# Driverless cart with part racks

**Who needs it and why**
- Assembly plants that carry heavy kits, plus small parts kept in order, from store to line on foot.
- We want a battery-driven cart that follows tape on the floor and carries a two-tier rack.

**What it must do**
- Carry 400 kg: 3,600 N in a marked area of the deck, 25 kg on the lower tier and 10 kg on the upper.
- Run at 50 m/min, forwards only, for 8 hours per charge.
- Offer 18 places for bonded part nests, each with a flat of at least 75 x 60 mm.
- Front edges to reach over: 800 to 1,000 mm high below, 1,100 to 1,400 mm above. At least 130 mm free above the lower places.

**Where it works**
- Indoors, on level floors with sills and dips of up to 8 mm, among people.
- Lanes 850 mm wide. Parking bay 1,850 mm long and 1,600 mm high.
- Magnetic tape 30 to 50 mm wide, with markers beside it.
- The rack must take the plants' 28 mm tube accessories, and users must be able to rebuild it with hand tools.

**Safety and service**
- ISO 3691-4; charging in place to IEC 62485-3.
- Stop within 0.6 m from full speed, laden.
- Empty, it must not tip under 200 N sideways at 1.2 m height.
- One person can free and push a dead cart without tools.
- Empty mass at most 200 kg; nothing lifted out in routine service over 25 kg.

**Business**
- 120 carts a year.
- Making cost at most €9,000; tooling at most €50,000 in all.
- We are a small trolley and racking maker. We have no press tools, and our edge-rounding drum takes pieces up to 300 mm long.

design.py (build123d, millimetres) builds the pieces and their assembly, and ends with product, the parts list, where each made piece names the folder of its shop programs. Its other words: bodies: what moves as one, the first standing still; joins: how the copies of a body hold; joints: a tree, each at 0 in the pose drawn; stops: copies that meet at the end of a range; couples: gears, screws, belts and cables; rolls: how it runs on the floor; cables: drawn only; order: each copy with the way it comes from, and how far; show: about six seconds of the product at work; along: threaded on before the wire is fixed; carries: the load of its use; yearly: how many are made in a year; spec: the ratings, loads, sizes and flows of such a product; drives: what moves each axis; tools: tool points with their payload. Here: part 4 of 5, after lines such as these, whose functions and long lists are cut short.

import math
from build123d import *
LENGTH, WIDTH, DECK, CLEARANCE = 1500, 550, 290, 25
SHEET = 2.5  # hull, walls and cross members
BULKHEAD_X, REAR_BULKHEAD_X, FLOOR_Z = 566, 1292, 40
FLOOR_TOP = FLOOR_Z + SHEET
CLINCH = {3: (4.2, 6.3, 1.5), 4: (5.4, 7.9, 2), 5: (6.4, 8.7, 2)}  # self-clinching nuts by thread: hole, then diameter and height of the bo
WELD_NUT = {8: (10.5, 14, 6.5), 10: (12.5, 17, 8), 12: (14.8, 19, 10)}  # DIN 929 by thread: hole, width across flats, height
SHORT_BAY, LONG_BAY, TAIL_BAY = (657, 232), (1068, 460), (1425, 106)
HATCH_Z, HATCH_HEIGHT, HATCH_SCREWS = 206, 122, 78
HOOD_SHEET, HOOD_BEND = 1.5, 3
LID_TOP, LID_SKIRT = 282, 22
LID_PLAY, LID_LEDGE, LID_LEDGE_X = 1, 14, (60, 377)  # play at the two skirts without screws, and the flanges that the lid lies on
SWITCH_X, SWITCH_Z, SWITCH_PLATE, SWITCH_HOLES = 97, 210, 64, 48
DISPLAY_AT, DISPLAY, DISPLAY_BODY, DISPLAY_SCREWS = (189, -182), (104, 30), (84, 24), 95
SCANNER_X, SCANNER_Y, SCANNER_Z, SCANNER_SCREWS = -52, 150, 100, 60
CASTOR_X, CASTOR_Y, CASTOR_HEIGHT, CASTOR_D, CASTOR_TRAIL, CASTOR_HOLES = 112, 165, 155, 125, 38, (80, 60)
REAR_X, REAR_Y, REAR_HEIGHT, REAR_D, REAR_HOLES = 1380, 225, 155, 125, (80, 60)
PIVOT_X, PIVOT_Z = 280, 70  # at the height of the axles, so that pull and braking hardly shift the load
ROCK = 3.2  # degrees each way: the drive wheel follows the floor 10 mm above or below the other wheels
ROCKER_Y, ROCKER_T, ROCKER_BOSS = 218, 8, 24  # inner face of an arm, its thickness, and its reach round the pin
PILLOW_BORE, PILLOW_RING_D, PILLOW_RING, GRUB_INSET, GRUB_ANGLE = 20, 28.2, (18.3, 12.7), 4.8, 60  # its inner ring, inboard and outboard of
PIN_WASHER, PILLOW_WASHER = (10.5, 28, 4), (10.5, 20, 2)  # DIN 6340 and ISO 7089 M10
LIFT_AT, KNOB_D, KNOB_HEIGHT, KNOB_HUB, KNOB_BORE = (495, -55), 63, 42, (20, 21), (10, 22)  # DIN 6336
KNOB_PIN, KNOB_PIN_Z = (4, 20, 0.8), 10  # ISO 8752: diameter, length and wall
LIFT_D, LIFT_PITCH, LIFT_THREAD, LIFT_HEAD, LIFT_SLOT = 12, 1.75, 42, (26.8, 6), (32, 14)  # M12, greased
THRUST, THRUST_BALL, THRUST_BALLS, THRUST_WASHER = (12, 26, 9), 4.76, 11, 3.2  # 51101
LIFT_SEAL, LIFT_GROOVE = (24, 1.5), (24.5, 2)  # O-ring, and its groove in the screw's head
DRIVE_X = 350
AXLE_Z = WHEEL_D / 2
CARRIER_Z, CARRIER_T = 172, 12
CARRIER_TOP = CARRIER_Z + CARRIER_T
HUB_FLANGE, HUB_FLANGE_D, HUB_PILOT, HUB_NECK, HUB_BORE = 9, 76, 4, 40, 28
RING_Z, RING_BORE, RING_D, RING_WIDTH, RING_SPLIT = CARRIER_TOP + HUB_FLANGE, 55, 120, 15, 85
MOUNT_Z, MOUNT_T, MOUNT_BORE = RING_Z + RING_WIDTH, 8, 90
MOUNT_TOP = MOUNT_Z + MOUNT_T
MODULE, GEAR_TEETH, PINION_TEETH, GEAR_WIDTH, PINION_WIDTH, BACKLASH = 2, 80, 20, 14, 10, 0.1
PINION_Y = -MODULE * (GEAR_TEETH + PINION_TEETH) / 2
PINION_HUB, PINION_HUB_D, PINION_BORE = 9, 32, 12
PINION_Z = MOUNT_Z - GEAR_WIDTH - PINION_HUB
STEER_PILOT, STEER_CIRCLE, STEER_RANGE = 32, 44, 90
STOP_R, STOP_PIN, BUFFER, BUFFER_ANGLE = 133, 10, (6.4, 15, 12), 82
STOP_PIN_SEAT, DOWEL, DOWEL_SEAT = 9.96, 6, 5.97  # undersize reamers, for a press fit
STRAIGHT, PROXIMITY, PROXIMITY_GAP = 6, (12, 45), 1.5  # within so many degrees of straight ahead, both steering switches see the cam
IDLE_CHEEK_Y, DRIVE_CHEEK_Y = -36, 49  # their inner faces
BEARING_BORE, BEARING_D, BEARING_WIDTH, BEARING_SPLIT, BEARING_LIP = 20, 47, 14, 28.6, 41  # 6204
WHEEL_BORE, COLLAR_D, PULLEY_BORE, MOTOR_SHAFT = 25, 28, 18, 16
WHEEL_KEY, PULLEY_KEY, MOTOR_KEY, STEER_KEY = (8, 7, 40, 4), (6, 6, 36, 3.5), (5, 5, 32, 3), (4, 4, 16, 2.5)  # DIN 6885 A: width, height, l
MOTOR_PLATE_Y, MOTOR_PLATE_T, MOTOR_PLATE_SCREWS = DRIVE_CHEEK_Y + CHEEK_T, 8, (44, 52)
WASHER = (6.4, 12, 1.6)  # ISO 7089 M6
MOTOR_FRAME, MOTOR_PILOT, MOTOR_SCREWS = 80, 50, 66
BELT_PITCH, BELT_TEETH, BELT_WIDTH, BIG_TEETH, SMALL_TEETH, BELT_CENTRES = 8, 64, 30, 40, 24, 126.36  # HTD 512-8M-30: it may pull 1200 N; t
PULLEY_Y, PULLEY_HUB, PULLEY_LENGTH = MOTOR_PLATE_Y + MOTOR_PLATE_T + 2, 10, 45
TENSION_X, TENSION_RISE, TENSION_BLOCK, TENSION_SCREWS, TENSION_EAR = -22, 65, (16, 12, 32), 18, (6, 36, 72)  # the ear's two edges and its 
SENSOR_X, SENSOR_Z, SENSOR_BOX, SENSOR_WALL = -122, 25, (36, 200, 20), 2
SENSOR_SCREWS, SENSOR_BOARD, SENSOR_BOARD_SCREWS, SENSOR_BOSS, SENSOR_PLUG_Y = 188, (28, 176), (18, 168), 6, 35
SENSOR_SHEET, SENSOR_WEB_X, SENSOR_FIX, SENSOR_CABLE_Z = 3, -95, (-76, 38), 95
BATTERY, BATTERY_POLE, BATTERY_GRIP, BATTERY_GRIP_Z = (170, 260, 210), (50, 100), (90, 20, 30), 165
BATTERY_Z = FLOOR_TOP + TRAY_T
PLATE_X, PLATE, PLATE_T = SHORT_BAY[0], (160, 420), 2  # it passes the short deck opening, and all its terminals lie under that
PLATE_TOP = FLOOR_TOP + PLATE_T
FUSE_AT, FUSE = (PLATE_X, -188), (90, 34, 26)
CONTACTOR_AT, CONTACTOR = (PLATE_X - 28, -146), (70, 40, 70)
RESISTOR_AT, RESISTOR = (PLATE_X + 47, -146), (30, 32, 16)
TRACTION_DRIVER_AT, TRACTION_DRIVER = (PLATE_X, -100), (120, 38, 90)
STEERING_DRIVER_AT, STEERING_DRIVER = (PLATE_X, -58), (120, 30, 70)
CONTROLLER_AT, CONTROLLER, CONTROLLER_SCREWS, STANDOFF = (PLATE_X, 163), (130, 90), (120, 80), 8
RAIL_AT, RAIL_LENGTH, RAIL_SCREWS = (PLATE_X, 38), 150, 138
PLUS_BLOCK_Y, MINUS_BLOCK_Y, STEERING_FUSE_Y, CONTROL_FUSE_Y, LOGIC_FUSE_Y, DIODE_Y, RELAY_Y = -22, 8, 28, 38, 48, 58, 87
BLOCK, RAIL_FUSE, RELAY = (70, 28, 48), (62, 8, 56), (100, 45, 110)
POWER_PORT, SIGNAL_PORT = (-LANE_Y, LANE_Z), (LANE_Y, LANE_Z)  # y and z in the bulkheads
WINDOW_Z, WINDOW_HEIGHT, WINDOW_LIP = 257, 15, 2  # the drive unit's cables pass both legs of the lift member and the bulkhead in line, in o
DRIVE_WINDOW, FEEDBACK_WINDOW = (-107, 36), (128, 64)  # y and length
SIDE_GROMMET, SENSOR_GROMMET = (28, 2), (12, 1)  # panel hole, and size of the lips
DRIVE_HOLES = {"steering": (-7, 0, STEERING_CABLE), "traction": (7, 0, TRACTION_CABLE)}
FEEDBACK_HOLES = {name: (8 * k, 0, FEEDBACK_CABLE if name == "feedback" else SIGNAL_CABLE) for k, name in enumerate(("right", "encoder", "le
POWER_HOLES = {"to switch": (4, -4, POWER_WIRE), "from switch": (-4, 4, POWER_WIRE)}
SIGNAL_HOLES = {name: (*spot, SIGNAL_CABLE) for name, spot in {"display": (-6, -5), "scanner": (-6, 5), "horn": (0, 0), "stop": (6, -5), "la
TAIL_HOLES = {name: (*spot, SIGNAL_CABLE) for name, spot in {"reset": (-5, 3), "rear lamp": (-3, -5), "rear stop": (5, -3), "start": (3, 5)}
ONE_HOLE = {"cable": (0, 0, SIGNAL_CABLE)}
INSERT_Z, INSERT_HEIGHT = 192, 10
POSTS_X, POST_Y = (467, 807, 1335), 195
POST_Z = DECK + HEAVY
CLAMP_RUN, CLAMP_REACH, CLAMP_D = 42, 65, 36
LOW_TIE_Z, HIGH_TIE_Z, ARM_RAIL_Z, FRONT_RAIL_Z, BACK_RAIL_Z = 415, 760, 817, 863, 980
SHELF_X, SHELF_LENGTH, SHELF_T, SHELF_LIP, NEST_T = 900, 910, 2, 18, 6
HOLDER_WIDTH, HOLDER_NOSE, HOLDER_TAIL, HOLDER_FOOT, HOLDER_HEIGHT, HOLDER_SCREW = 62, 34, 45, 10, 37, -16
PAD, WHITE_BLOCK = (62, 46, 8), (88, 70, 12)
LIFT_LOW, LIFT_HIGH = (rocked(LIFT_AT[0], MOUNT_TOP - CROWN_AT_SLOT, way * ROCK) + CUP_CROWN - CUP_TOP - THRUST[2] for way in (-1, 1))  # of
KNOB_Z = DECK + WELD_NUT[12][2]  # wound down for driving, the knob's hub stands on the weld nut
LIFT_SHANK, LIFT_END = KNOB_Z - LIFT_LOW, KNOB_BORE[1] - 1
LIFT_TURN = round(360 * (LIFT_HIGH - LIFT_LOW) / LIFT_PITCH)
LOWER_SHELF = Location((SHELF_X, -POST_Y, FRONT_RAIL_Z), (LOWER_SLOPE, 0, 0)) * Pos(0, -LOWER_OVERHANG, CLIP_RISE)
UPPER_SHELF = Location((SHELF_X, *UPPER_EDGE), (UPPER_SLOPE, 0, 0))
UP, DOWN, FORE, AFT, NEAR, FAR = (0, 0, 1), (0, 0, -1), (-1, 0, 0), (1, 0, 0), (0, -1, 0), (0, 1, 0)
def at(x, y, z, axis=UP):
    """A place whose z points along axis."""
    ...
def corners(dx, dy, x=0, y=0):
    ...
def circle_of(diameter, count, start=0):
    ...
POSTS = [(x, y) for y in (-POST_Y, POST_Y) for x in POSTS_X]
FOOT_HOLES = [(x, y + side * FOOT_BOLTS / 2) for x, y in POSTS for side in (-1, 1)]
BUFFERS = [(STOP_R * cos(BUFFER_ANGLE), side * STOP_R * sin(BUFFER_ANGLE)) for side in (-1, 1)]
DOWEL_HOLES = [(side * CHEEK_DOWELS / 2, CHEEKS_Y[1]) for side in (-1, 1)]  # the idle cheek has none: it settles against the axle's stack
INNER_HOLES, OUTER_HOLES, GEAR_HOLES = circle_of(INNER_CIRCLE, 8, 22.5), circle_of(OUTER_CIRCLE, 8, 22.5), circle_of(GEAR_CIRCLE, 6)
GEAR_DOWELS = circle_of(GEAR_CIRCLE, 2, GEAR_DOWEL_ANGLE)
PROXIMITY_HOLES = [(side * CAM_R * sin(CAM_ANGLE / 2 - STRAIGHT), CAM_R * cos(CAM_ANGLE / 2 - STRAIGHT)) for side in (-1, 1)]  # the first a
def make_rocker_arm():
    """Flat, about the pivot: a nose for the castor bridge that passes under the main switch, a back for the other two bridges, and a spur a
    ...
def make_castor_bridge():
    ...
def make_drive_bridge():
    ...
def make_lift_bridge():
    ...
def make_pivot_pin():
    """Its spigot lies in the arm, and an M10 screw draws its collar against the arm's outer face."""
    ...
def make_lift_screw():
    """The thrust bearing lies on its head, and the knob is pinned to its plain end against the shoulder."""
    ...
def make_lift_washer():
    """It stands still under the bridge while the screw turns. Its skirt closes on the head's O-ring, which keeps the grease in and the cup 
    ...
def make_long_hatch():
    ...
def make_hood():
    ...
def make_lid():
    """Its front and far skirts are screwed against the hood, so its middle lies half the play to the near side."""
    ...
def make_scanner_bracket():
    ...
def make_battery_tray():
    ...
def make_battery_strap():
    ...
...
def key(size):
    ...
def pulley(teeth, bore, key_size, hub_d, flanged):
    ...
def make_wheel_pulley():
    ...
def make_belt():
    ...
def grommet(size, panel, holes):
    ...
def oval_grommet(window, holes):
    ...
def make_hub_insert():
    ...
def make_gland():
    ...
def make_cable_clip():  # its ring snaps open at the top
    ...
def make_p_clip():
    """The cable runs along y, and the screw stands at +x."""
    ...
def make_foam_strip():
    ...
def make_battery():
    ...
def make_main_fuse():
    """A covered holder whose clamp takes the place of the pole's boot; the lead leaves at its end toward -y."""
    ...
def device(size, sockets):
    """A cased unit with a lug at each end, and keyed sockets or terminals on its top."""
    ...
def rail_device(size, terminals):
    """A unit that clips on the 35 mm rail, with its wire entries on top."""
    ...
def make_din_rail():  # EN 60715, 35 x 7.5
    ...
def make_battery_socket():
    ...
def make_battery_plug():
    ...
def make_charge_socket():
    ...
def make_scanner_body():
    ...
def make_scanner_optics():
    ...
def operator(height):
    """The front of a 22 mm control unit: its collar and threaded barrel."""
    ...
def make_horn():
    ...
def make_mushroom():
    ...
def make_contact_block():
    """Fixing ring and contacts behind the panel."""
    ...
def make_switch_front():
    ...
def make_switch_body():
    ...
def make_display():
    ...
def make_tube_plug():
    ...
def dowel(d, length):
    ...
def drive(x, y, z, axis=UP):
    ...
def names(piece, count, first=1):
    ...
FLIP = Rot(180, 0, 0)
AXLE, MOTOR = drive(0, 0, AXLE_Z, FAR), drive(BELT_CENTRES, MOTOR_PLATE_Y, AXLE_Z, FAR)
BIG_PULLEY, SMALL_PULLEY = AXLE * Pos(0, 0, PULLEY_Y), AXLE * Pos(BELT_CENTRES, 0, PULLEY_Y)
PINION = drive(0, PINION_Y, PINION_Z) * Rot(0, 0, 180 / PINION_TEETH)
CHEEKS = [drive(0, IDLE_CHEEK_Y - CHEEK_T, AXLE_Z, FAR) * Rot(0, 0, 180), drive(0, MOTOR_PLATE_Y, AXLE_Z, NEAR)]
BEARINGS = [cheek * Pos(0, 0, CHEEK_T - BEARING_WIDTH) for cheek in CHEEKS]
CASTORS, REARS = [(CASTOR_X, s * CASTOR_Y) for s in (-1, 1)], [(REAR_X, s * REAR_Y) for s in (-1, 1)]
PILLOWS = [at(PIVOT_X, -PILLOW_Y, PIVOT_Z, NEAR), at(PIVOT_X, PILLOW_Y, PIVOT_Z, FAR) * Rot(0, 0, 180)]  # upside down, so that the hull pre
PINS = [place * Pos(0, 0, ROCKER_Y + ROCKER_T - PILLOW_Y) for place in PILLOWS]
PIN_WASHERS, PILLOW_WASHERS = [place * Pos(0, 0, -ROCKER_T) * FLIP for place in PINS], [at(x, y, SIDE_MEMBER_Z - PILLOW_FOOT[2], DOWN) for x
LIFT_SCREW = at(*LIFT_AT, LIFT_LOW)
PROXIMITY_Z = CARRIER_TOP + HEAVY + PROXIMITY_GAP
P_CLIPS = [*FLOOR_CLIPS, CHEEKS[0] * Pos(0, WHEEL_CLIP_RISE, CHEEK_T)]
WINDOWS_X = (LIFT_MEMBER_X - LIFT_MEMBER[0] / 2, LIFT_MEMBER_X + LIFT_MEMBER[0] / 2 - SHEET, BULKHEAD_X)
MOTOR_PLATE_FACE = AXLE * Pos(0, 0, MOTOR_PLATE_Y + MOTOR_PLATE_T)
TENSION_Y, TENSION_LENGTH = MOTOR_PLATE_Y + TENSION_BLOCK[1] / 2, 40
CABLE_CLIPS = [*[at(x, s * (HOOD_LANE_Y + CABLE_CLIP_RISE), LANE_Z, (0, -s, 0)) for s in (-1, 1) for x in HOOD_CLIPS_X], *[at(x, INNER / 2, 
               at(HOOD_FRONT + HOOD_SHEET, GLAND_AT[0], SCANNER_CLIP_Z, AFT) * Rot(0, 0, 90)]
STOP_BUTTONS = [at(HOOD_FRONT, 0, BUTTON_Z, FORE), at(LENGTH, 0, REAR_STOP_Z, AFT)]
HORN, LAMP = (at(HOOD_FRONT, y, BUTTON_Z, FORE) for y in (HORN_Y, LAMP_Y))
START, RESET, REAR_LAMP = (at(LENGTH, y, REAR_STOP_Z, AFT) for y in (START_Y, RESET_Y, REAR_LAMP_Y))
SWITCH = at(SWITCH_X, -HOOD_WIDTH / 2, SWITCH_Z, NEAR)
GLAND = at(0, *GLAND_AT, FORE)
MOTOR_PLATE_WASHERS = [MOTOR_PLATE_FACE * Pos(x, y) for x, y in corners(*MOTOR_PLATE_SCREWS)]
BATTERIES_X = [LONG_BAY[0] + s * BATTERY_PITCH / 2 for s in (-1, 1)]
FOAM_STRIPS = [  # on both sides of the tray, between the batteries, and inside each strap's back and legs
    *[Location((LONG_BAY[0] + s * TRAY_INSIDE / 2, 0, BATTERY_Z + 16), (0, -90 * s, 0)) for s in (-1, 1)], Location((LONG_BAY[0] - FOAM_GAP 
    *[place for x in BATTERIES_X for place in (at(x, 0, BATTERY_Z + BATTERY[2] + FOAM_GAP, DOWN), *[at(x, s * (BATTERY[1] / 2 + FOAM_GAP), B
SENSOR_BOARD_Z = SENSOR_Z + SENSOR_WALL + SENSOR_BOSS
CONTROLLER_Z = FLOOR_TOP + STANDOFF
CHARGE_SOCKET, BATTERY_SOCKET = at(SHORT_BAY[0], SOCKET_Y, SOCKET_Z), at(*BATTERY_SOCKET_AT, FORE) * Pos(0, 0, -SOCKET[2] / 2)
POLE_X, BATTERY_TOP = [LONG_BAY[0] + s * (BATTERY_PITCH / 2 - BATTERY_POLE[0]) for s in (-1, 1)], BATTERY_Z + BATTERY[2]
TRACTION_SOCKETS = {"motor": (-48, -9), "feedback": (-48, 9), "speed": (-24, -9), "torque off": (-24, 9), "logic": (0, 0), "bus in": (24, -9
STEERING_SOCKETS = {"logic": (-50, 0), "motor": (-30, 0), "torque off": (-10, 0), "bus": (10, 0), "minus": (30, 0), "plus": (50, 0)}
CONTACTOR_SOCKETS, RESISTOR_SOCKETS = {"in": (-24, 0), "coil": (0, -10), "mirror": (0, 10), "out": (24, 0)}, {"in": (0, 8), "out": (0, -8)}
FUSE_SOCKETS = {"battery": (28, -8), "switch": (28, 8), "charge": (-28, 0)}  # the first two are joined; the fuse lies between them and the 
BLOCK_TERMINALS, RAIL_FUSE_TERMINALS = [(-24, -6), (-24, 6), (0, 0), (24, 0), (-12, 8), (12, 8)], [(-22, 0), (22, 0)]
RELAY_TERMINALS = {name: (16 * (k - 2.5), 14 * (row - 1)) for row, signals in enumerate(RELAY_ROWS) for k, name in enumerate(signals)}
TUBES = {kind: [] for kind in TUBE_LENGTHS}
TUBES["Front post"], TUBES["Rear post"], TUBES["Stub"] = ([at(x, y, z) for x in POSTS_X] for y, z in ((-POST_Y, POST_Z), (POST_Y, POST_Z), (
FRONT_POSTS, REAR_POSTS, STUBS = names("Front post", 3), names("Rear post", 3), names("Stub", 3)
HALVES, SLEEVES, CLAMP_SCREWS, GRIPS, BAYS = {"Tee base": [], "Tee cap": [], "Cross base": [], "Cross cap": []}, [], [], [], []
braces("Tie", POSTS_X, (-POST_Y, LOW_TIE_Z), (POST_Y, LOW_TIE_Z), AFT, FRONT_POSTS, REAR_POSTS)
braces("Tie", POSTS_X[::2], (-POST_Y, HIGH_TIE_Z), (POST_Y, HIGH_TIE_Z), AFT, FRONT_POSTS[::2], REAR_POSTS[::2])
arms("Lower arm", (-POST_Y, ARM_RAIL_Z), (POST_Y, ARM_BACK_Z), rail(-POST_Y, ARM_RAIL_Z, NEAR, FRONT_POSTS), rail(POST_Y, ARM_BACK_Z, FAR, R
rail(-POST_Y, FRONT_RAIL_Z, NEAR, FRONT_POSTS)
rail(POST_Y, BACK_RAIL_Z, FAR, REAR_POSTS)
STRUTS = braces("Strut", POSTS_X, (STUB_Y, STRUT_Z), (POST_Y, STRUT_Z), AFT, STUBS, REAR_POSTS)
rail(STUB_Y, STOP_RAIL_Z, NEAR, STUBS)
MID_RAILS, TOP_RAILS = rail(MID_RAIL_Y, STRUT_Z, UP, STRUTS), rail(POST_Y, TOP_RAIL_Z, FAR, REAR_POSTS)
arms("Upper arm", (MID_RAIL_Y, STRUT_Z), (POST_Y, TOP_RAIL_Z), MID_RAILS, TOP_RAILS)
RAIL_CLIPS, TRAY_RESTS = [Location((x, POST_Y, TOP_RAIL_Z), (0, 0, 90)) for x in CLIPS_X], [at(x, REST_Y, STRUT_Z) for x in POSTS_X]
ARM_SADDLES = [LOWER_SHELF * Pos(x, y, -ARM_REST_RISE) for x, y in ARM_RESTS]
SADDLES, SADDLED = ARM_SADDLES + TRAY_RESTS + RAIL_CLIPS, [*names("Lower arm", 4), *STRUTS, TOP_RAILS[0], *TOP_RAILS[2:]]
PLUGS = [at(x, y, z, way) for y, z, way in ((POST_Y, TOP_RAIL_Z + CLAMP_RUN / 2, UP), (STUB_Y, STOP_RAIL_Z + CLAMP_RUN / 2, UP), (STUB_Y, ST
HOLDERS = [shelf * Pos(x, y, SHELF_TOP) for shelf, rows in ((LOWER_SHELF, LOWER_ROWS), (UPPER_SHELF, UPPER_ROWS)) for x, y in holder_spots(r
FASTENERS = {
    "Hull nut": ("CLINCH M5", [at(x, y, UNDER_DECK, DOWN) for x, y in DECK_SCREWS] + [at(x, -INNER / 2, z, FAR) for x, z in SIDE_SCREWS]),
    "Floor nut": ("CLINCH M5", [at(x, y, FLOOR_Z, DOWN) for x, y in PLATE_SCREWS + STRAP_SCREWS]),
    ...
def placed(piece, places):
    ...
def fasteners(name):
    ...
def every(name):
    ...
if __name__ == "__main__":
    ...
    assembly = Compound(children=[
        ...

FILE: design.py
        at(LONG_BAY[0], -WIDTH / 2, HATCH_Z, NEAR) * make_long_hatch(),  # Long hatch-1
        Location() * make_hood(),  # Hood-1
        Location((0, -LID_PLAY / 2, LID_TOP)) * make_lid(),  # Lid-1
        Location((*DISPLAY_AT, LID_TOP)) * make_display(),  # Display-1
        SWITCH * make_switch_front(),  # Main switch front-1
        SWITCH * Pos(0, 0, -HOOD_SHEET) * make_switch_body(),  # Main switch body-1
        *placed(operator(11), STOP_BUTTONS),  # Stop button
        *placed(make_mushroom(), STOP_BUTTONS),  # Stop mushroom
        *placed(make_contact_block(), [place * Pos(0, 0, -t) for place, t in zip(STOP_BUTTONS, (HOOD_SHEET, SHEET))]),  # Stop contacts
        START * operator(9),  # Start button-1
        RESET * operator(9),  # Reset button-1
        *placed(operator(13), [LAMP, REAR_LAMP]),  # Signal lamp
        HORN * make_horn(),  # Horn-1
        *placed(make_contact_block(), [place * Pos(0, 0, -t) for places, t in (((HORN, LAMP), HOOD_SHEET), ((START, RESET, REAR_LAMP), SHEET)) for place in places]),  # Contact block
        Location((0, SCANNER_Y, SCANNER_Z)) * make_scanner_bracket(),  # Scanner bracket-1
        Location((SCANNER_X, SCANNER_Y, SCANNER_Z)) * make_scanner_body(),  # Scanner body-1
        Location((SCANNER_X, SCANNER_Y, SCANNER_Z)) * make_scanner_optics(),  # Scanner optics-1
        GLAND * make_gland(),  # Scanner gland-1
        *placed(oval_grommet(DRIVE_WINDOW, DRIVE_HOLES), [at(x, DRIVE_WINDOW[0], WINDOW_Z, AFT) for x in WINDOWS_X]),  # Drive grommet

        *placed(oval_grommet(FEEDBACK_WINDOW, FEEDBACK_HOLES), [at(x, FEEDBACK_WINDOW[0], WINDOW_Z, AFT) for x in WINDOWS_X]),  # Feedback grommet
        at(BULKHEAD_X, *POWER_PORT, AFT) * grommet(SIDE_GROMMET, SHEET, POWER_HOLES),  # Power grommet-1
        at(BULKHEAD_X, *SIGNAL_PORT, AFT) * grommet(SIDE_GROMMET, SHEET, SIGNAL_HOLES),  # Signal grommet-1
        at(REAR_BULKHEAD_X, *SIGNAL_PORT, AFT) * grommet(SIDE_GROMMET, SHEET, TAIL_HOLES),  # Rear grommet-1
        *placed(make_cable_clip(), CABLE_CLIPS),  # Cable clip
        *placed(make_p_clip(), P_CLIPS),  # P-clip
        *placed(make_pillow_block(), PILLOWS),  # Pillow block
        *placed(make_pillow_ring(), PILLOWS),  # Pillow ring
        *placed(ring(*PILLOW_WASHER), PILLOW_WASHERS),  # Pillow washer
        *placed(make_pivot_pin(), PINS),  # Pivot pin
        *placed(ring(*PIN_WASHER), PIN_WASHERS),  # Pin washer
        *placed(make_rocker_arm(), [at(PIVOT_X, y, PIVOT_Z, NEAR) for y in (-ROCKER_Y, ROCKER_Y + ROCKER_T)]),  # Rocker arm
        Location((CASTOR_X, 0, CASTOR_HEIGHT)) * make_castor_bridge(),  # Castor bridge-1
        drive(0, 0, MOUNT_TOP) * make_drive_bridge(),  # Drive bridge-1
        drive(0, 0, MOUNT_TOP) * make_lift_bridge(),  # Lift bridge-1
        LIFT_SCREW * make_lift_screw(),  # Lift screw-1
        LIFT_SCREW * Pos(0, 0, -LIFT_HEAD[1] / 2) * make_lift_seal(),  # Lift seal-1
        LIFT_SCREW * thrust_washer(THRUST[0]),  # Thrust shaft washer-1
        LIFT_SCREW * Pos(0, 0, THRUST[2] / 2) * make_thrust_balls(),  # Thrust balls-1
        LIFT_SCREW * Pos(0, 0, THRUST[2]) * FLIP * thrust_washer(THRUST[0] + 1),  # Thrust housing washer-1
        LIFT_SCREW * Pos(0, 0, THRUST[2]) * make_lift_washer(),  # Lift washer-1
        at(*LIFT_AT, KNOB_Z) * make_lift_knob(),  # Lift knob-1
        at(*LIFT_AT, KNOB_Z + KNOB_PIN_Z, FAR) * make_knob_pin(),  # Knob pin-1
        *placed(make_castor_plate(), [at(x, y, CASTOR_HEIGHT) * Rot(0, 0, 90) for x, y in CASTORS]),  # Castor plate
        *placed(make_castor_fork(), [at(x, y, CASTOR_HEIGHT) for x, y in CASTORS]),  # Castor fork
        *placed(make_castor_wheel(), [at(x + CASTOR_TRAIL, y, CASTOR_D / 2, FAR) for x, y in CASTORS]),  # Castor wheel
        *placed(make_rear_bracket(), [at(x, y, REAR_HEIGHT) for x, y in REARS]),  # Rear bracket
        *placed(make_rear_wheel(), [at(x, y, REAR_D / 2, FAR) for x, y in REARS]),  # Rear wheel
        drive(0, 0, MOUNT_Z) * make_mounting_plate(),  # Mounting plate-1
        drive(0, 0, MOUNT_Z - GEAR_WIDTH) * make_fixed_gear(),  # Fixed gear-1
        drive(0, 0, RING_Z) * make_slewing_outer(),  # Slewing outer ring-1
        drive(0, 0, RING_Z) * make_slewing_inner(),  # Slewing inner ring-1
        *placed(ring(*BUFFER), [drive(x, y, MOUNT_Z, DOWN) for x, y in BUFFERS]),  # Buffer
        drive(0, 0, MOUNT_TOP) * make_encoder_ring(),  # Encoder ring-1
        drive(0, 0, MOUNT_TOP) * make_encoder_reader(),  # Encoder reader-1
        *placed(make_steering_switch(), [drive(x, y, PROXIMITY_Z) for x, y in PROXIMITY_HOLES]),  # Steering switch
        drive(0, 0, CARRIER_TOP) * make_steering_hub(),  # Steering hub-1
        drive(0, 0, INSERT_Z) * make_hub_insert(),  # Hub grommet-1
        drive(0, 0, CARRIER_Z) * make_carrier_plate(),  # Carrier plate-1
        drive(-STOP_R, 0, CARRIER_Z) * dowel(STOP_PIN, 32),  # Stop pin-1
        drive(0, PINION_Y, CARRIER_Z) * make_steering_motor(),  # Steering motor-1
        PINION * Pos(0, 0, CARRIER_Z - PINION_Z) * make_steering_shaft(),  # Steering shaft-1
        PINION * Pos(PINION_BORE / 2 - STEER_KEY[3], 0, STEER_KEY_Z) * key(STEER_KEY),  # Steering key-1
        PINION * make_pinion(),  # Pinion-1
        drive(0, 0, CARRIER_TOP) * make_pinion_guard(),  # Pinion guard-1
        drive(0, 0, CARRIER_TOP) * make_steering_cam(),  # Steering cam-1
        *placed(make_cheek(), CHEEKS),  # Cheek
        *placed(dowel(DOWEL, 20), [drive(x, y, CARRIER_Z - 12) for x, y in DOWEL_HOLES] + [drive(x, y, MOUNT_TOP, DOWN) for x, y in GEAR_DOWELS]),  # Dowel
        BEARINGS[0] * make_sensor_bearing_outer(),  # Sensor bearing outer ring-1
        BEARINGS[0] * ring(BEARING_BORE, BEARING_SPLIT, BEARING_WIDTH),  # Sensor bearing inner ring-1
        BEARINGS[1] * make_bearing_outer(),  # Bearing outer ring-1
        BEARINGS[1] * ring(BEARING_BORE, BEARING_SPLIT, BEARING_WIDTH),  # Bearing inner ring-1
        AXLE * make_axle(),  # Axle-1
        AXLE * Pos(0, 0, IDLE_CHEEK_Y) * make_axle_spacer(),  # Axle spacer-1
        AXLE * make_drive_wheel(),  # Drive wheel-1
        AXLE * Pos(WHEEL_BORE / 2 - WHEEL_KEY[3], 0, 0) * key(WHEEL_KEY),  # Wheel key-1
        AXLE * Pos(PULLEY_BORE / 2 - PULLEY_KEY[3], 0, AXLE_KEYS[1][1]) * key(PULLEY_KEY),  # Pulley key-1
        BIG_PULLEY * make_wheel_pulley(),  # Wheel pulley-1
        AXLE * Pos(0, 0, MOTOR_PLATE_Y) * make_motor_plate(),  # Motor plate-1
        *placed(ring(*WASHER), MOTOR_PLATE_WASHERS),  # Motor plate washer
        MOTOR * make_traction_gearhead(),  # Traction gearhead-1
        MOTOR * make_traction_motor(),  # Traction motor-1
        MOTOR * make_traction_brake(),  # Traction brake-1
        MOTOR * make_traction_shaft(),  # Traction shaft-1
        MOTOR * Pos(MOTOR_SHAFT / 2 - MOTOR_KEY[3], 0, MOTOR_KEY_Z) * key(MOTOR_KEY),  # Motor key-1
        SMALL_PULLEY * pulley(SMALL_TEETH, MOTOR_SHAFT, MOTOR_KEY, 36, flanged=True),  # Motor pulley-1
        BIG_PULLEY * Pos(0, 0, (PULLEY_HUB + PULLEY_LENGTH) / 2) * make_belt(),  # Belt-1
        drive(TENSION_X, TENSION_Y, AXLE_Z + TENSION_RISE) * make_tension_block(),  # Tension block-1
        MOTOR_PLATE_FACE * make_belt_guard(),  # Belt guard-1
        drive(0, 0, 0) * make_sensor_bracket(),  # Sensor bracket-1
        drive(SENSOR_X, 0, SENSOR_Z) * make_sensor_housing(),  # Sensor housing-1
        drive(SENSOR_X, 0, SENSOR_BOARD_Z) * Rot(0, 0, 90) * make_sensor_board(),  # Sensor board-1
        *placed(grommet(SENSOR_GROMMET, SENSOR_SHEET, ONE_HOLE), [drive(SENSOR_X, SENSOR_PLUG_Y, SENSOR_Z + SENSOR_BOX[2]), drive(SENSOR_WEB_X - SENSOR_SHEET / 2, SENSOR_PLUG_Y, SENSOR_CABLE_Z, AFT)]),  # Sensor grommet
        Location((LONG_BAY[0], 0, FLOOR_TOP)) * make_battery_tray(),  # Battery tray-1
        *placed(make_battery(), [Location((x, 0, BATTERY_Z), (0, 0, turn)) for x, turn in zip(BATTERIES_X, (0, 180))]),  # Battery
        *placed(make_battery_strap(), [at(x, 0, BATTERY_Z) for x in BATTERIES_X]),  # Battery strap
        *placed(make_foam_strip(), FOAM_STRIPS),  # Foam strip
        at(POLE_X[1], -BATTERY_POLE[1], BATTERY_TOP) * make_main_fuse(),  # Main fuse-1
        BATTERY_SOCKET * make_battery_socket(),  # Battery socket-1
        BATTERY_SOCKET * make_battery_plug(),  # Battery plug-1
        Location((PLATE_X, 0, FLOOR_TOP)) * make_electrical_plate(),  # Electrical plate-1
        *placed(ring(3, CLINCH[3][0], STANDOFF), [at(x, y, FLOOR_TOP) for x, y in corners(*CONTROLLER_SCREWS, *CONTROLLER_AT)]),  # Standoff
        Location((*CONTROLLER_AT, CONTROLLER_Z)) * make_controller_board(),  # Controller board-1
        Location((*TRACTION_DRIVER_AT, PLATE_TOP)) * device(TRACTION_DRIVER, TRACTION_SOCKETS.values()),  # Traction driver-1
        Location((*STEERING_DRIVER_AT, PLATE_TOP)) * device(STEERING_DRIVER, STEERING_SOCKETS.values()),  # Steering driver-1
        Location((*CONTACTOR_AT, PLATE_TOP)) * device(CONTACTOR, CONTACTOR_SOCKETS.values()),  # Contactor-1
        Location((*RESISTOR_AT, PLATE_TOP)) * device(RESISTOR, RESISTOR_SOCKETS.values()),  # Precharge resistor-1
        Location((*FUSE_AT, PLATE_TOP)) * device(FUSE, FUSE_SOCKETS.values()),  # Charge fuse-1
        Location((*RAIL_AT, PLATE_TOP)) * make_din_rail(),  # DIN rail-1
        *placed(rail_device(BLOCK, BLOCK_TERMINALS), [at(RAIL_AT[0], y, PLATE_TOP) for y in (PLUS_BLOCK_Y, MINUS_BLOCK_Y)]),  # Terminal block
        Location((RAIL_AT[0], STEERING_FUSE_Y, PLATE_TOP)) * rail_device(RAIL_FUSE, RAIL_FUSE_TERMINALS),  # Steering fuse-1
        Location((RAIL_AT[0], CONTROL_FUSE_Y, PLATE_TOP)) * rail_device(RAIL_FUSE, RAIL_FUSE_TERMINALS),  # Control fuse-1
        Location((RAIL_AT[0], LOGIC_FUSE_Y, PLATE_TOP)) * rail_device(RAIL_FUSE, RAIL_FUSE_TERMINALS),  # Logic fuse-1
        Location((RAIL_AT[0], DIODE_Y, PLATE_TOP)) * rail_device(RAIL_FUSE, RAIL_FUSE_TERMINALS),  # Precharge diode-1
        Location((RAIL_AT[0], RELAY_Y, PLATE_TOP)) * rail_device(RELAY, RELAY_TERMINALS.values()),  # Safety relay-1
        CHARGE_SOCKET * make_charge_socket(),  # Charge socket-1
        *placed(make_foot_plate(), [at(x, y, DECK) for x, y in POSTS]),  # Foot plate
        *placed(make_foot_socket(), [at(x, y, POST_Z) for x, y in POSTS]),  # Foot socket
        *placed(make_front_post(), TUBES["Front post"]),  # Front post
        *placed(make_rear_post(), TUBES["Rear post"]),  # Rear post
        *placed(make_stub(), TUBES["Stub"]),  # Stub
        *placed(make_tie(), TUBES["Tie"]),  # Tie
        *placed(make_short_rail(), TUBES["Short rail"]),  # Short rail
        *placed(make_long_rail(), TUBES["Long rail"]),  # Long rail
        *placed(make_lower_arm(), TUBES["Lower arm"]),  # Lower arm
        *placed(make_upper_arm(), TUBES["Upper arm"]),  # Upper arm
        *placed(make_strut(), TUBES["Strut"]),  # Strut
        *placed(make_tee_base(), HALVES["Tee base"]),  # Tee base
        *placed(make_tee_cap(), HALVES["Tee cap"]),  # Tee cap
        *placed(make_cross_base(), HALVES["Cross base"]),  # Cross base
        *placed(make_cross_cap(), HALVES["Cross cap"]),  # Cross cap
        *placed(make_grip_sleeve(), SLEEVES),  # Grip sleeve
        *placed(make_tube_plug(), PLUGS),  # Tube plug
        *placed(make_post_cap(), [at(x, -POST_Y, FRONT_RAIL_Z + CLAMP_RUN / 2) for x in POSTS_X]),  # Post cap
        *placed(make_rail_clip(), RAIL_CLIPS),  # Rail clip
        *placed(make_tray_rest(), TRAY_RESTS),  # Tray rest
        *placed(make_arm_rest(), ARM_SADDLES),  # Arm rest
        *placed(make_saddle_cap(), SADDLES),  # Saddle cap
        LOWER_SHELF * make_lower_tray(),  # Lower tray-1
        UPPER_SHELF * make_upper_tray(),  # Upper tray-1
        LOWER_SHELF * Pos(0, 0, SHELF_T) * make_lower_board(),  # Lower board-1
        UPPER_SHELF * Pos(0, 0, SHELF_T) * make_upper_board(),  # Upper board-1
        *placed(make_holder(), HOLDERS),  # Holder
        *placed(make_pad(), [place * Pos(0, 0, HOLDER_HEIGHT) for place in HOLDERS]),  # Pad
        *placed(make_white_block(), [place * Pos(0, 0, HOLDER_HEIGHT + PAD[2]) for place in HOLDERS]),  # White block
        *fasteners("Hull nut"),  # Hull nut
        *fasteners("Floor nut"),  # Floor nut
        *fasteners("Bracket nut"),  # Bracket nut
        *fasteners("Device nut"),  # Device nut
        *fasteners("Clinch nut"),  # Clinch nut
        *fasteners("Display nut"),  # Display nut
        *fasteners("Member nut"),  # Member nut
        *fasteners("Apron nut"),  # Apron nut
        *fasteners("Pillow nut"),  # Pillow nut
        *fasteners("Mount nut"),  # Mount nut
        *fasteners("Lift nut"),  # Lift nut
        *fasteners("Clip nut"),  # Clip nut
        *fasteners("Clip screw"),  # Clip screw
        *fasteners("Steering switch nut"),  # Steering switch nut
        *fasteners("Cam screw"),  # Cam screw
        *fasteners("Pillow bolt"),  # Pillow bolt
        *fasteners("Pin screw"),  # Pin screw
        *fasteners("Grub screw"),  # Grub screw
        *fasteners("Mount bolt"),  # Mount bolt
        *fasteners("Gland nut"),  # Gland nut
        *fasteners("Cover screw"),  # Cover screw
        *fasteners("Hood screw"),  # Hood screw
        *fasteners("Lid screw"),  # Lid screw
        *fasteners("Display screw"),  # Display screw
        *fasteners("Switch screw"),  # Switch screw
        *fasteners("Scanner screw"),  # Scanner screw
        *fasteners("Bracket screw"),  # Bracket screw
        *fasteners("Castor bolt"),  # Castor bolt
        *fasteners("Rear bolt"),  # Rear bolt
        *fasteners("Rear nut"),  # Rear nut
        *fasteners("Buffer screw"),  # Buffer screw
        *fasteners("Outer ring screw"),  # Outer ring screw
        *fasteners("Inner ring screw"),  # Inner ring screw
        *fasteners("Gear screw"),  # Gear screw
        *fasteners("Reader screw"),  # Reader screw
        *fasteners("Encoder set screw"),  # Encoder set screw
        *fasteners("Steering motor screw"),  # Steering motor screw
        *fasteners("Guard screw"),  # Guard screw
        *fasteners("Set screw"),  # Set screw
        *fasteners("Cheek screw"),  # Cheek screw
        *fasteners("Motor plate screw"),  # Motor plate screw
        *fasteners("Tension block screw"),  # Tension block screw
        *fasteners("Tension screw"),  # Tension screw
        *fasteners("Belt guard screw"),  # Belt guard screw
        *fasteners("Traction motor screw"),  # Traction motor screw
        *fasteners("Sensor bracket screw"),  # Sensor bracket screw
        *fasteners("Sensor housing screw"),  # Sensor housing screw
        *fasteners("Sensor board screw"),  # Sensor board screw
        *fasteners("Plate screw"),  # Plate screw
        *fasteners("Device screw"),  # Device screw
        *fasteners("Controller screw"),  # Controller screw
        *fasteners("Socket screw"),  # Socket screw
        *fasteners("Strap screw"),  # Strap screw
        *fasteners("Foot bolt"),  # Foot bolt
        *fasteners("Foot nut"),  # Foot nut
        *fasteners("Foot set screw"),  # Foot set screw
        *fasteners("Clamp screw"),  # Clamp screw
        *fasteners("Shelf screw"),  # Shelf screw
        *fasteners("Saddle screw"),  # Saddle screw
        *fasteners("Holder screw"),  # Holder screw
        *fasteners("Holder nut"),  # Holder nut
        *fasteners("Block screw"),  # Block screw
    ])


# ---------------------------------------------------------------- The product
def made(name, material, finish, **more):
    return {name: {"folder": name.lower().replace(" ", "_"), "material": material, "finish": finish, **more}}


def sold(name, sold_as, material, finish, grams, threads=(), **more):
    return {name: {"bought": sold_as, "material": material, "finish": finish, "grams": grams, **({"threads": list(threads)} if threads else {}), **more}}


def thread(d, pitch, start, end, male=False):
    return {"male": male, "d": d, "pitch": pitch, "from": list(start), "to": list(end)}


def tapped(d, pitch, spots, top, depth):
    return [thread(d, pitch, (x, y, top), (x, y, top - depth)) for x, y in spots]


STEEL, BLACK, RED, WHITE = "mild steel S235", "#1c1c1e paint", "#cf1a17 paint", "#d9d3c4 paint"
FRAME = ["Hull", "Front wall", "Bulkhead", "Rear bulkhead", "Rear wall", "Floor", "Cross member", "Lift member", "Side member", "Deck bearer", "Rear bridge", "Socket bracket", "Plug bracket", "Ballast plate"]
SWIVEL = "pressed steel swivel castor with a 125 mm polyurethane wheel, 155 high, holes 80 x 60, rated 200 kg"
FIXED = "heavy pressed steel rigid castor with a 125 x 40 polyurethane wheel, 155 high, holes 80 x 60, rated 300 kg"
PILLOW = "cast plummer block with a self-aligning ball insert, bore 20, 33.3 high, bolts 95 apart, static rating 6.6 kN"
SLEWING = "sealed crossed roller slewing bearing, bore 55, outside 120, 15 wide, both rings drilled"
ENCODER = "absolute magnetic angle encoder, hollow ring of bore 40 with read head, 18 bit SSI, air gap 0.1 to 1.1, 5 V 0.4 W"
STEERING = "brushless planetary gear motor 56 mm, 24 V 60 W, 50:1, 60 rpm, 6 N m, Hall sensors, M17 hybrid plug 14 A"
TRACTION = "brushless planetary gear motor 80 mm, 24 V 350 W, 16:1, 187 rpm, 16 N m, encoder, spring-applied brake 2 N m on a plug of its own"
SCANNER = "safety laser scanner 24 V 4 W, 270 degrees, two safety outputs, warning output, three field sets"
STOP = "latching mushroom button for emergency stop, 22 mm mounting, two NC contacts 24 V 3 A"
THRUST_BEARING = "thrust ball bearing 51101, 12 x 26 x 9"
SENSOR_BEARING = "sealed sensor bearing 6204, 20 x 47 x 14, 48 pulses in two channels, 24 V 0.2 W"
CONNECTOR = "touch-safe battery connector 50 A, two poles, plug and socket"
ISOLATOR = "rotary cam main switch 63 A, 0-1, plate 64 x 64"
BARREL, FIXING_RING = [thread(22, 1.5, (0, 0, -0.5), (0, 0, -13), True)], [thread(22, 1.5, (0, 0, 0), (0, 0, -13))]
PULLEY_SCREW = (0, PULLEY_HUB / 2 + 0.5)

PIECES = {name: entry for group in [
    *[made(name, STEEL, BLACK) for name in FRAME + ["Scanner bracket"]],
    *[made(name, "steel DC01", RED) for name in ("Short deck panel", "Long deck panel", "Deck rib", "Tail deck panel", "Charge hatch", "Long hatch")],
    *[made(name, "steel DC01", WHITE) for name in ("Hood", "Lid")],
    *[made(name, "galvanised steel DX51D", "zinc steel") for name in ("Battery tray", "Battery strap", "Electrical plate")],
    *[made(name, "FR4", "green") for name in ("Controller board", "Sensor board")],
    *[made(name, STEEL, "zinc steel") for name in ("Rocker arm", "Castor bridge", "Drive bridge", "Lift bridge", "Mounting plate", "Motor plate", "Tension block", "Steering cam")],
    *[made(name, "steel C45", "blackened steel") for name in ("Fixed gear", "Pinion", "Axle", "Axle spacer", "Pivot pin", "Lift washer")],
    made("Lift screw", "steel C45", "blackened steel", threads=[thread(LIFT_D, LIFT_PITCH, (0, 0, LIFT_SHANK), (0, 0, LIFT_SHANK - LIFT_THREAD), True)]),
    *[made(name, "aluminium 6061-T6", "aluminium") for name in ("Steering hub", "Carrier plate", "Cheek")],
    made("Sensor bracket", "aluminium 5052-H32", "aluminium"),
    *[made(name, "PA12", "black plastic") for name in ("Pinion guard", "Belt guard", "Sensor housing", "Post cap", "Rail clip", "Tray rest")],
    *[made(name, "acetal (POM)", "black plastic") for name in ("Arm rest", "Saddle cap")],
    *[made(name, STEEL, RED) for name in ("Foot plate", "Foot socket")],
    *[made(name, "aluminium 6063-T6", "aluminium") for name in TUBE_LENGTHS],
    *[made(name, "PA6-GF30", "#2a2628 plastic") for name in HALVES],
    made("Grip sleeve", "TPU", "#a8161f plastic"),
    *[made(name, "aluminium 5052-H32", "#b0161c paint") for name in ("Lower tray", "Upper tray")],
    *[made(name, "PP", "#232325 plastic") for name in ("Lower board", "Upper board")],
    made("Holder", "ABS", "#2b2022 plastic"),
    made("Pad", "rubber EPDM", "#8e1a1c rubber"),
    made("White block", "ABS", "#e4e1da plastic"),
    sold("Castor plate", SWIVEL, "zinc steel", "zinc steel", 304),
    sold("Castor fork", SWIVEL, "zinc steel", "zinc steel", 430),
    sold("Castor wheel", SWIVEL, "rubber", "grey", 358),  # polyurethane on a nylon centre
    sold("Rear bracket", FIXED, "zinc steel", "zinc steel", 590),
    sold("Rear wheel", FIXED, "rubber", "black rubber", 560),  # polyurethane on an aluminium centre
    sold("Pillow block", PILLOW, "cast iron", "green paint", 588),
    sold("Pillow ring", PILLOW, "bearing steel 100Cr6", "bright steel", 72, [thread(6, 1, *((grub * Pos(0, 0, d / 2)).position for d in (PILLOW_BORE, PILLOW_RING_D))) for grub in GRUBS]),
    sold("Lift knob", "star knob 63, DIN 6336, plastic grip on a steel hub, bore 10, cross hole 4", "steel", "black plastic", 110),
    sold("Knob pin", f"rolled spring pin {KNOB_PIN[0]} x {KNOB_PIN[1]} to ISO 8752", "spring steel", "oiled spring steel", 1.2),
    *[sold(name, THRUST_BEARING, "bearing steel 100Cr6", "ground steel", grams) for name, grams in (("Thrust shaft washer", 8.4), ("Thrust balls", 5.5), ("Thrust housing washer", 8.1))],
    sold("Pin washer", f"hardened clamping washer DIN 6340 M10, {PIN_WASHER[1]} x {PIN_WASHER[2]}", "steel C45", "blackened steel", 17),
    sold("Drive wheel", "polyurethane drive wheel 150 x 50 on a cast iron centre, bore 25 with keyway, 600 kg", "cast iron", "#9a5a22 plastic", 2300),
    sold("Slewing outer ring", SLEWING, "bearing steel", "ground steel", 631),
    sold("Slewing inner ring", SLEWING, "bearing steel", "ground steel", 369, tapped(5, 0.8, INNER_HOLES, RING_WIDTH, RING_WIDTH)),
    sold("Encoder ring", ENCODER, "steel", "steel", 370, [thread(4, 0.7, (-HUB_NECK / 2, 0, 14), (-28, 0, 14))]),
    sold("Encoder reader", ENCODER, "zinc", "black plastic", 40),
    sold("Steering switch", "inductive safety switch M12 x 1, 45 long, flush, 2 mm, two tested outputs, 24 V 0.5 W", "brass", "nickel", 30, [thread(PROXIMITY[0], 1, (0, 0, 0), (0, 0, PROXIMITY[1]), True)]),
    sold("Sensor bearing outer ring", SENSOR_BEARING, "bearing steel 100Cr6", "ground steel", 105),
    sold("Sensor bearing inner ring", SENSOR_BEARING, "bearing steel 100Cr6", "ground steel", 36),
    sold("Steering motor", STEERING, "steel", "blackened steel", 1350, tapped(5, 0.8, circle_of(STEER_CIRCLE, 4, 45), 0, 10)),
    sold("Steering shaft", STEERING, "steel C45", "steel", 38),
    sold("Traction gearhead", TRACTION, "aluminium", "aluminium", 1350, tapped(6, 1, corners(MOTOR_SCREWS, MOTOR_SCREWS), 0, 14)),
    sold("Traction motor", TRACTION, "steel", "black paint", 1900),
    sold("Traction brake", TRACTION, "steel", "dark grey paint", 600),
    sold("Traction shaft", TRACTION, "steel C45", "steel", 92),
    sold("Wheel pulley", "timing pulley HTD 8M, 40 teeth, 30 mm belt, no flanges, bore 18, keyway, four 12 mm holes", "aluminium 6061", "aluminium", 660, [thread(5, 0.8, (11.8, *PULLEY_SCREW), (20, *PULLEY_SCREW))]),
    sold("Motor pulley", "timing pulley HTD 8M, 24 teeth, 30 mm belt, bore 16, keyway", "aluminium 6061", "aluminium", 245, [thread(5, 0.8, (10.3, *PULLEY_SCREW), (18, *PULLEY_SCREW))]),
    sold("Belt", "timing belt HTD 8M, 30 wide, endless, 512 long, 64 teeth", "rubber", "black rubber", 85, flexible=True),
    *[sold(name, f"parallel key DIN 6885 A {size[0]} x {size[1]} x {size[2]}", "steel C45", "steel", grams) for name, size, grams in (("Wheel key", WHEEL_KEY, 17), ("Pulley key", PULLEY_KEY, 10), ("Motor key", MOTOR_KEY, 6), ("Steering key", STEER_KEY, 2))],
    sold("Buffer", "stop bush 15 x 12 for an M6 screw, steel in a rubber jacket", "steel", "black rubber", 8),
    *[sold(name, f"split rubber grommet for a {size[0]} hole in {panel} mm sheet, gripping cables of {', '.join(str(d) for _, _, d in holes.values())}", "rubber", "black rubber", grams) for name, size, panel, holes, grams in (
        ("Rear grommet", SIDE_GROMMET, SHEET, TAIL_HOLES, 5), ("Sensor grommet", SENSOR_GROMMET, SENSOR_SHEET, ONE_HOLE, 1),
        ("Power grommet", SIDE_GROMMET, SHEET, POWER_HOLES, 5), ("Signal grommet", SIDE_GROMMET, SHEET, SIGNAL_HOLES, 5))],
    *[sold(name, f"split oval rubber grommet for a {window[1]} x {WINDOW_HEIGHT} window in {SHEET} mm sheet, gripping cables of {', '.join(str(d) for _, _, d in holes.values())}", "rubber", "black rubber", grams)
      for name, window, holes, grams in (("Drive grommet", DRIVE_WINDOW, DRIVE_HOLES, 4), ("Feedback grommet", FEEDBACK_WINDOW, FEEDBACK_HOLES, 8))],
    sold("Hub grommet", f"split ribbed rubber grommet for a {HUB_BORE} bore, gripping six cables", "rubber", "black rubber", 6),
    sold("Cable clip", "self-adhesive cable clip for bundles to 22", "PA6", "black plastic", 3),
    sold("P-clip", "nylon P-clip for a 5 mm cable, 10 wide, M4", "PA6", "black plastic", 0.6),
    sold("Foam strip", "self-adhesive EPDM foam strip 20 x 4.5, 200 long", "foam", "black rubber", 3),
    sold("Battery", "gel lead-acid battery 12 V 70 Ah, 260 x 170 x 210, with pole boots and a handle in each end", "ABS", "grey plastic", 21000),  # lead and gel in an ABS case
    sold("Traction driver", "brushless motor driver 24 V, 20 A, 40 A peak, separate logic supply 24 V 5 W, CAN, two-channel safe torque off, encoder output", "aluminium", "blue paint", 480),
    sold("Steering driver", "brushless motor driver 24 V, 5 A, 10 A peak, separate logic supply 24 V 3 W, CAN, two-channel safe torque off", "aluminium", "blue paint", 240),
    sold("Contactor", "sealed DC contactor 80 A with a mirror contact, coil 24 V 5 W", "PA6", "black plastic", 250),
    sold("Precharge resistor", "wirewound resistor 22 ohm 25 W in an aluminium case", "aluminium", "aluminium", 30),
    sold("Precharge diode", "diode terminal for DIN rail, 3 A 100 V", "PA6", "grey plastic", 20),
    sold("Main fuse", "MIDI fuse 50 A 32 V, breaking 2000 A, in a covered holder with a battery pole clamp", "PA6", "red plastic", 90),
    sold("Charge fuse", "MIDI fuse 30 A 32 V in a covered holder with a through terminal", "PA6", "black plastic", 70),
    sold("Logic fuse", "fuse terminal for DIN rail with a 2 A fuse", "PA6", "grey plastic", 20),
    sold("Steering fuse", "fuse terminal for DIN rail with a 10 A fuse", "PA6", "grey plastic", 20),
    sold("Control fuse", "fuse terminal for DIN rail with a 5 A fuse", "PA6", "grey plastic", 20),
    sold("Terminal block", "distribution block 80 A for DIN rail", "PA6", "grey plastic", 80),
    sold("Safety relay", "configurable safety relay 24 V 5 W for DIN rail, PL e, with monitored reset, speed monitor for two encoders, and two-channel inputs and 2 A outputs", "PA6", "yellow plastic", 350),
    sold("DIN rail", f"DIN rail EN 60715 35 x 7.5, {RAIL_LENGTH} long", "zinc steel", "zinc steel", 50),
    sold("Charge socket", "touch-safe battery connector 50 A, two poles and two pilot contacts", "PC", "#2a2020 plastic", 40),
    *[sold(name, CONNECTOR, "PC", "red plastic", 40) for name in ("Battery socket", "Battery plug")],
    sold("Scanner body", SCANNER, "aluminium", "dark grey paint", 600, tapped(5, 0.8, [(0, s * SCANNER_SCREWS / 2) for s in (-1, 1)], 10, 10)),
    sold("Scanner optics", SCANNER, "PC", "black plastic", 200),
    sold("Stop button", STOP, "PA6", "yellow plastic", 14, BARREL),
    sold("Stop mushroom", STOP, "PA6", "#8e1a1c plastic", 14),
    sold("Stop contacts", STOP, "PA6", "grey plastic", 32, FIXING_RING),
    sold("Start button", "push button 22 mm, momentary, flush, green", "PA6", "green plastic", 14, BARREL),
    sold("Reset button", "push button 22 mm, momentary, flush, blue", "PA6", "blue plastic", 14, BARREL),
    sold("Signal lamp", "flashing signal lamp 22 mm, amber LED 24 V 2 W", "PC", "orange plastic", 12, BARREL),
    sold("Horn", "panel sounder 22 mm, 24 V 1 W, 90 dB at 1 m", "PA6", "black plastic", 16, BARREL),
    sold("Contact block", "fixing ring with terminal block for a 22 mm control unit", "PA6", "grey plastic", 22, FIXING_RING),
    sold("Main switch front", ISOLATOR, "ABS", "black plastic", 36),
    sold("Main switch body", ISOLATOR, "PA6", "black plastic", 180, tapped(4, 0.7, corners(SWITCH_HOLES, SWITCH_HOLES), 0, 12)),
    sold("Display", "panel display with four keys, 104 x 30, 5 V 0.3 W, CAN", "ABS", "#55504c plastic", 50),
    sold("Tube plug", "ribbed tube plug for tube 28 x 1.5", "LDPE", "#a8161f plastic", 2.4, flexible=True),
    {name: {"bought": sold_as} for name, (sold_as, _) in FASTENERS.items()},
    {name: {"bought": FASTENERS[name][0], "finish": "zinc steel"} for name in ("Cover screw", "Foot bolt", "Holder screw")},
    *[sold(name, f"hexagon weld nut DIN 929 M{d}", STEEL, finish, grams, tapped(d, pitch, [(0, 0)], WELD_NUT[d][2], WELD_NUT[d][2] + 1)) for name, d, pitch, finish, grams in (
        ("Foot nut", 8, 1.25, BLACK, 6), ("Rear nut", 8, 1.25, BLACK, 6), ("Pillow nut", 10, 1.5, BLACK, 11), ("Mount nut", 10, 1.5, "zinc steel", 11), ("Lift nut", 12, LIFT_PITCH, BLACK, 16))],
    {name: {"bought": sold_as} for name, sold_as in (("Scanner gland", "GLAND M12"), ("Motor plate washer", "ISO7089 M6"), ("Pillow washer", "ISO7089 M10"), ("Standoff", "STANDOFF M3x8"), ("Stop pin", "ISO2338 10x32"), ("Dowel", "ISO2338 6x20"),
                                                     ("Lift seal", f"ORING {LIFT_SEAL[0]}x{LIFT_SEAL[1]}"), ("Bearing outer ring", "BEARING 6204"), ("Bearing inner ring", "BEARING 6204"))},
] for name, entry in group.items()}

INNER_RINGS, WHEEL_CLIP = ["Sensor bearing inner ring-1", "Bearing inner ring-1"], [f"{piece}-{len(P_CLIPS)}" for piece in ("P-clip", "Clip screw")]
BODIES = {
    "frame": ["Hull-1"],
    "rocker": ["Castor bridge-1", "Drive bridge-1", "Lift bridge-1", "Mounting plate-1", "Fixed gear-1", "Slewing outer ring-1", "Encoder reader-1", *names("Dowel", 2, 3),
               *[copy for name in ("Rocker arm", "Pivot pin", "Pin washer", "Pillow ring", "Castor plate", "Buffer", "Steering switch") for copy in names(name, 2)],
               *[copy for name in ("Pin screw", "Grub screw", "Castor bolt", "Mount nut", "Mount bolt", "Buffer screw", "Outer ring screw", "Gear screw", "Reader screw", "Steering switch nut") for copy in every(name)]],
    "lift screw": ["Lift screw-1", "Lift seal-1", "Thrust shaft washer-1", "Thrust balls-1", "Lift knob-1", "Knob pin-1"],
    "lift washer": ["Lift washer-1", "Thrust housing washer-1"],
    "carrier": ["Carrier plate-1", "Slewing inner ring-1", "Steering hub-1", "Hub grommet-1", "Encoder ring-1", "Stop pin-1", "Steering motor-1", "Pinion guard-1", "Motor plate-1", "Traction gearhead-1", "Traction motor-1", "Traction brake-1", "Belt-1",
                "Tension block-1", "Belt guard-1", "Sensor bracket-1", "Sensor housing-1", "Sensor board-1", *names("Sensor grommet", 2), *names("Cheek", 2), *names("Dowel", 2), *names("Motor plate washer", 4),
                "Sensor bearing outer ring-1", "Bearing outer ring-1", "Steering cam-1", *WHEEL_CLIP,
                *[copy for name in ("Inner ring screw", "Encoder set screw", "Steering motor screw", "Guard screw", "Cam screw", "Cheek screw", "Motor plate screw", "Tension block screw", "Tension screw", "Belt guard screw",
                                    "Traction motor screw", "Sensor bracket screw", "Sensor housing screw", "Sensor board screw") for copy in every(name)]],
    "pinion": ["Steering shaft-1", "Steering key-1", "Pinion-1", "Set screw-1"],
    "wheel": ["Axle-1", "Drive wheel-1", "Axle spacer-1", "Wheel key-1", "Pulley key-1", "Wheel pulley-1", "Set screw-2", *INNER_RINGS],
    "motor shaft": ["Traction shaft-1", "Motor key-1", "Motor pulley-1", "Set screw-3"],
    **{f"{side} {body}": [f"{piece}-{k}"] for k, side in ((1, "left"), (2, "right")) for body, piece in (("fork", "Castor fork"), ("castor", "Castor wheel"), ("rear", "Rear wheel"))},
}


def hinge(name, on, moves, point, axis, **more):
    return {"name": name, "type": "hinge", "on": on, "moves": moves, "at": list(point), "axis": list(axis), **more}


JOINTS = [
    # The floor sets the rocker: the drive wheel drops only into a dip, or when the castors run over a bump.
    hinge("suspension", "frame", "rocker", (PIVOT_X, 0, PIVOT_Z), NEAR, range=[-ROCK, ROCK]),
    {"name": "wheel lift", "type": "screw", "on": "frame", "moves": "lift screw", "at": [*LIFT_AT, DECK], "axis": UP, "pitch": LIFT_PITCH, "range": [0, LIFT_TURN], "after": {"suspension": ROCK}},
    hinge("lift bearing", "lift screw", "lift washer", (*LIFT_AT, LIFT_LOW + THRUST[2]), UP),
    hinge("steering", "rocker", "carrier", (DRIVE_X, 0, RING_Z), UP, range=[-STEER_RANGE, STEER_RANGE]),
    hinge("steering pinion", "carrier", "pinion", (DRIVE_X, PINION_Y, PINION_Z), UP),
    hinge("drive wheel", "carrier", "wheel", (DRIVE_X, 0, AXLE_Z), NEAR),
    hinge("traction shaft", "carrier", "motor shaft", (DRIVE_X + BELT_CENTRES, MOTOR_PLATE_Y, AXLE_Z), NEAR),
    *[joint for side, (x, y), rear in zip(("left", "right"), CASTORS, REARS) for joint in (
        hinge(f"{side} swivel", "rocker", f"{side} fork", (x, y, CASTOR_HEIGHT), UP),
        hinge(f"{side} castor wheel", f"{side} fork", f"{side} castor", (x + CASTOR_TRAIL, y, CASTOR_D / 2), NEAR),
        hinge(f"{side} rear wheel", "frame", f"{side} rear", (*rear, REAR_D / 2), NEAR))],
]


def joined(how, one, others):
    return [[one, other, how] for other in others]


def paired(how, ones, others):
    return [[a, b, how] for a, b in zip(ones, others)]


DECK_MEMBERS = ["Lift member-1", *names("Cross member", 2)]
WELDED_NUTS = {**{member: [nut for nut, hole in zip(every("Foot nut"), FOOT_HOLES) if hole[0] == x] for member, x in zip(DECK_MEMBERS, POSTS_X)}, "Rear bridge-1": every("Rear nut"),
               **{f"Side member-{k + 1}": every("Pillow nut")[k::2] for k in (0, 1)}, "Drive bridge-1": names("Mount nut", 2), "Lift bridge-1": names("Mount nut", 2, 3)}
RAIL_UNITS = [*names("Terminal block", 2), "Steering fuse-1", "Control fuse-1", "Logic fuse-1", "Precharge diode-1", "Safety relay-1"]
JOINS = [
    # MIG stitch welds; the nuts are projection welded, the ribs spot welded
    *joined("weld", "Hull-1", ["Front wall-1", "Bulkhead-1", "Rear bulkhead-1", "Rear wall-1", "Floor-1", "Rear bridge-1", "Lift member-1", "Lift nut-1", *names("Cross member", 2), *names("Side member", 2), *names("Deck bearer", 2)]),
    *joined("weld", "Bulkhead-1", ["Socket bracket-1", "Floor-1", *names("Side member", 2)]),
    *joined("weld", "Rear bulkhead-1", ["Floor-1", *names("Deck bearer", 2)]),
    *joined("weld", "Cross member-1", names("Deck bearer", 2)),
    *joined("weld", "Floor-1", ["Plug bracket-1", "Ballast plate-1"]),
    *joined("weld", "Long deck panel-1", names("Deck rib", 2)),
    *[[arm, bridge, "weld"] for arm in names("Rocker arm", 2) for bridge in ("Castor bridge-1", "Drive bridge-1", "Lift bridge-1")],
    *[[sheet, nut, "weld"] for sheet, nuts in WELDED_NUTS.items() for nut in nuts],
    *paired("weld", names("Foot plate", 6), names("Foot socket", 6)),
    *[[sheet, nut, "press"] for sheet, nuts in (("Hull-1", "Hull nut"), ("Floor-1", "Floor nut"), ("Floor-1", "Clip nut"), ("Front wall-1", "Bracket nut"), ("Electrical plate-1", "Device nut"), ("Hood-1", "Clinch nut"), ("Hood-1", "Apron nut"), ("Lid-1", "Display nut")) for nut in every(nuts)],
    *joined("press", "Electrical plate-1", names("Standoff", 4)),
    *paired("press", 2 * names("Side member", 2), every("Member nut")),
    *joined("press", "Mounting plate-1", names("Dowel", 2, 3)),
    *joined("press", "Axle-1", INNER_RINGS),
    *joined("press", "Lift screw-1", ["Thrust shaft washer-1", "Knob pin-1"]),
    ["Lift knob-1", "Knob pin-1", "press"],
    ["Battery-2", "Main fuse-1", "clamp"],
    *joined("press", "Cheek-2", names("Dowel", 2)),
    ["Steering hub-1", "Hub grommet-1", "press"],
    *paired("glue", ["Battery tray-1", "Battery tray-1", "Battery-1", *["Battery strap-1"] * 3, *["Battery strap-2"] * 3], names("Foam strip", len(FOAM_STRIPS))),
    *paired("glue", ["Hood-1"] * 4 + ["Hull-1"] * 2 + ["Hood-1"], names("Cable clip", len(CABLE_CLIPS))),
    *joined("snap", "Lift member-1", [*names("Drive grommet", 2), *names("Feedback grommet", 2)]),
    *joined("snap", "Bulkhead-1", ["Drive grommet-3", "Feedback grommet-3", "Power grommet-1", "Signal grommet-1"]),
    ["Rear bulkhead-1", "Rear grommet-1", "snap"],
    ["Carrier plate-1", "Stop pin-1", "press"],
    *joined("snap", "DIN rail-1", RAIL_UNITS),
    *paired("press", REAR_POSTS + STUBS + STUBS, names("Tube plug", 9)),
    *paired("glue", FRONT_POSTS, names("Post cap", 3)),
    *[[name, sleeve, "press"] for spans, _, _ in BAYS for name, _, sleeves in spans for sleeve in sleeves],
    *GRIPS,
    *paired("clamp", SADDLED, names("Saddle cap", len(SADDLES))),
]


# Order of assembly
def put(copies, way=UP, travel=40):
    return {"put": [copies] if isinstance(copies, str) else list(copies), "from": list(Vector(way)), "travel": travel}


def led_in(copies, *moves):
    return {"put": [copies] if isinstance(copies, str) else list(copies), "path": [list(move) for move in moves]}
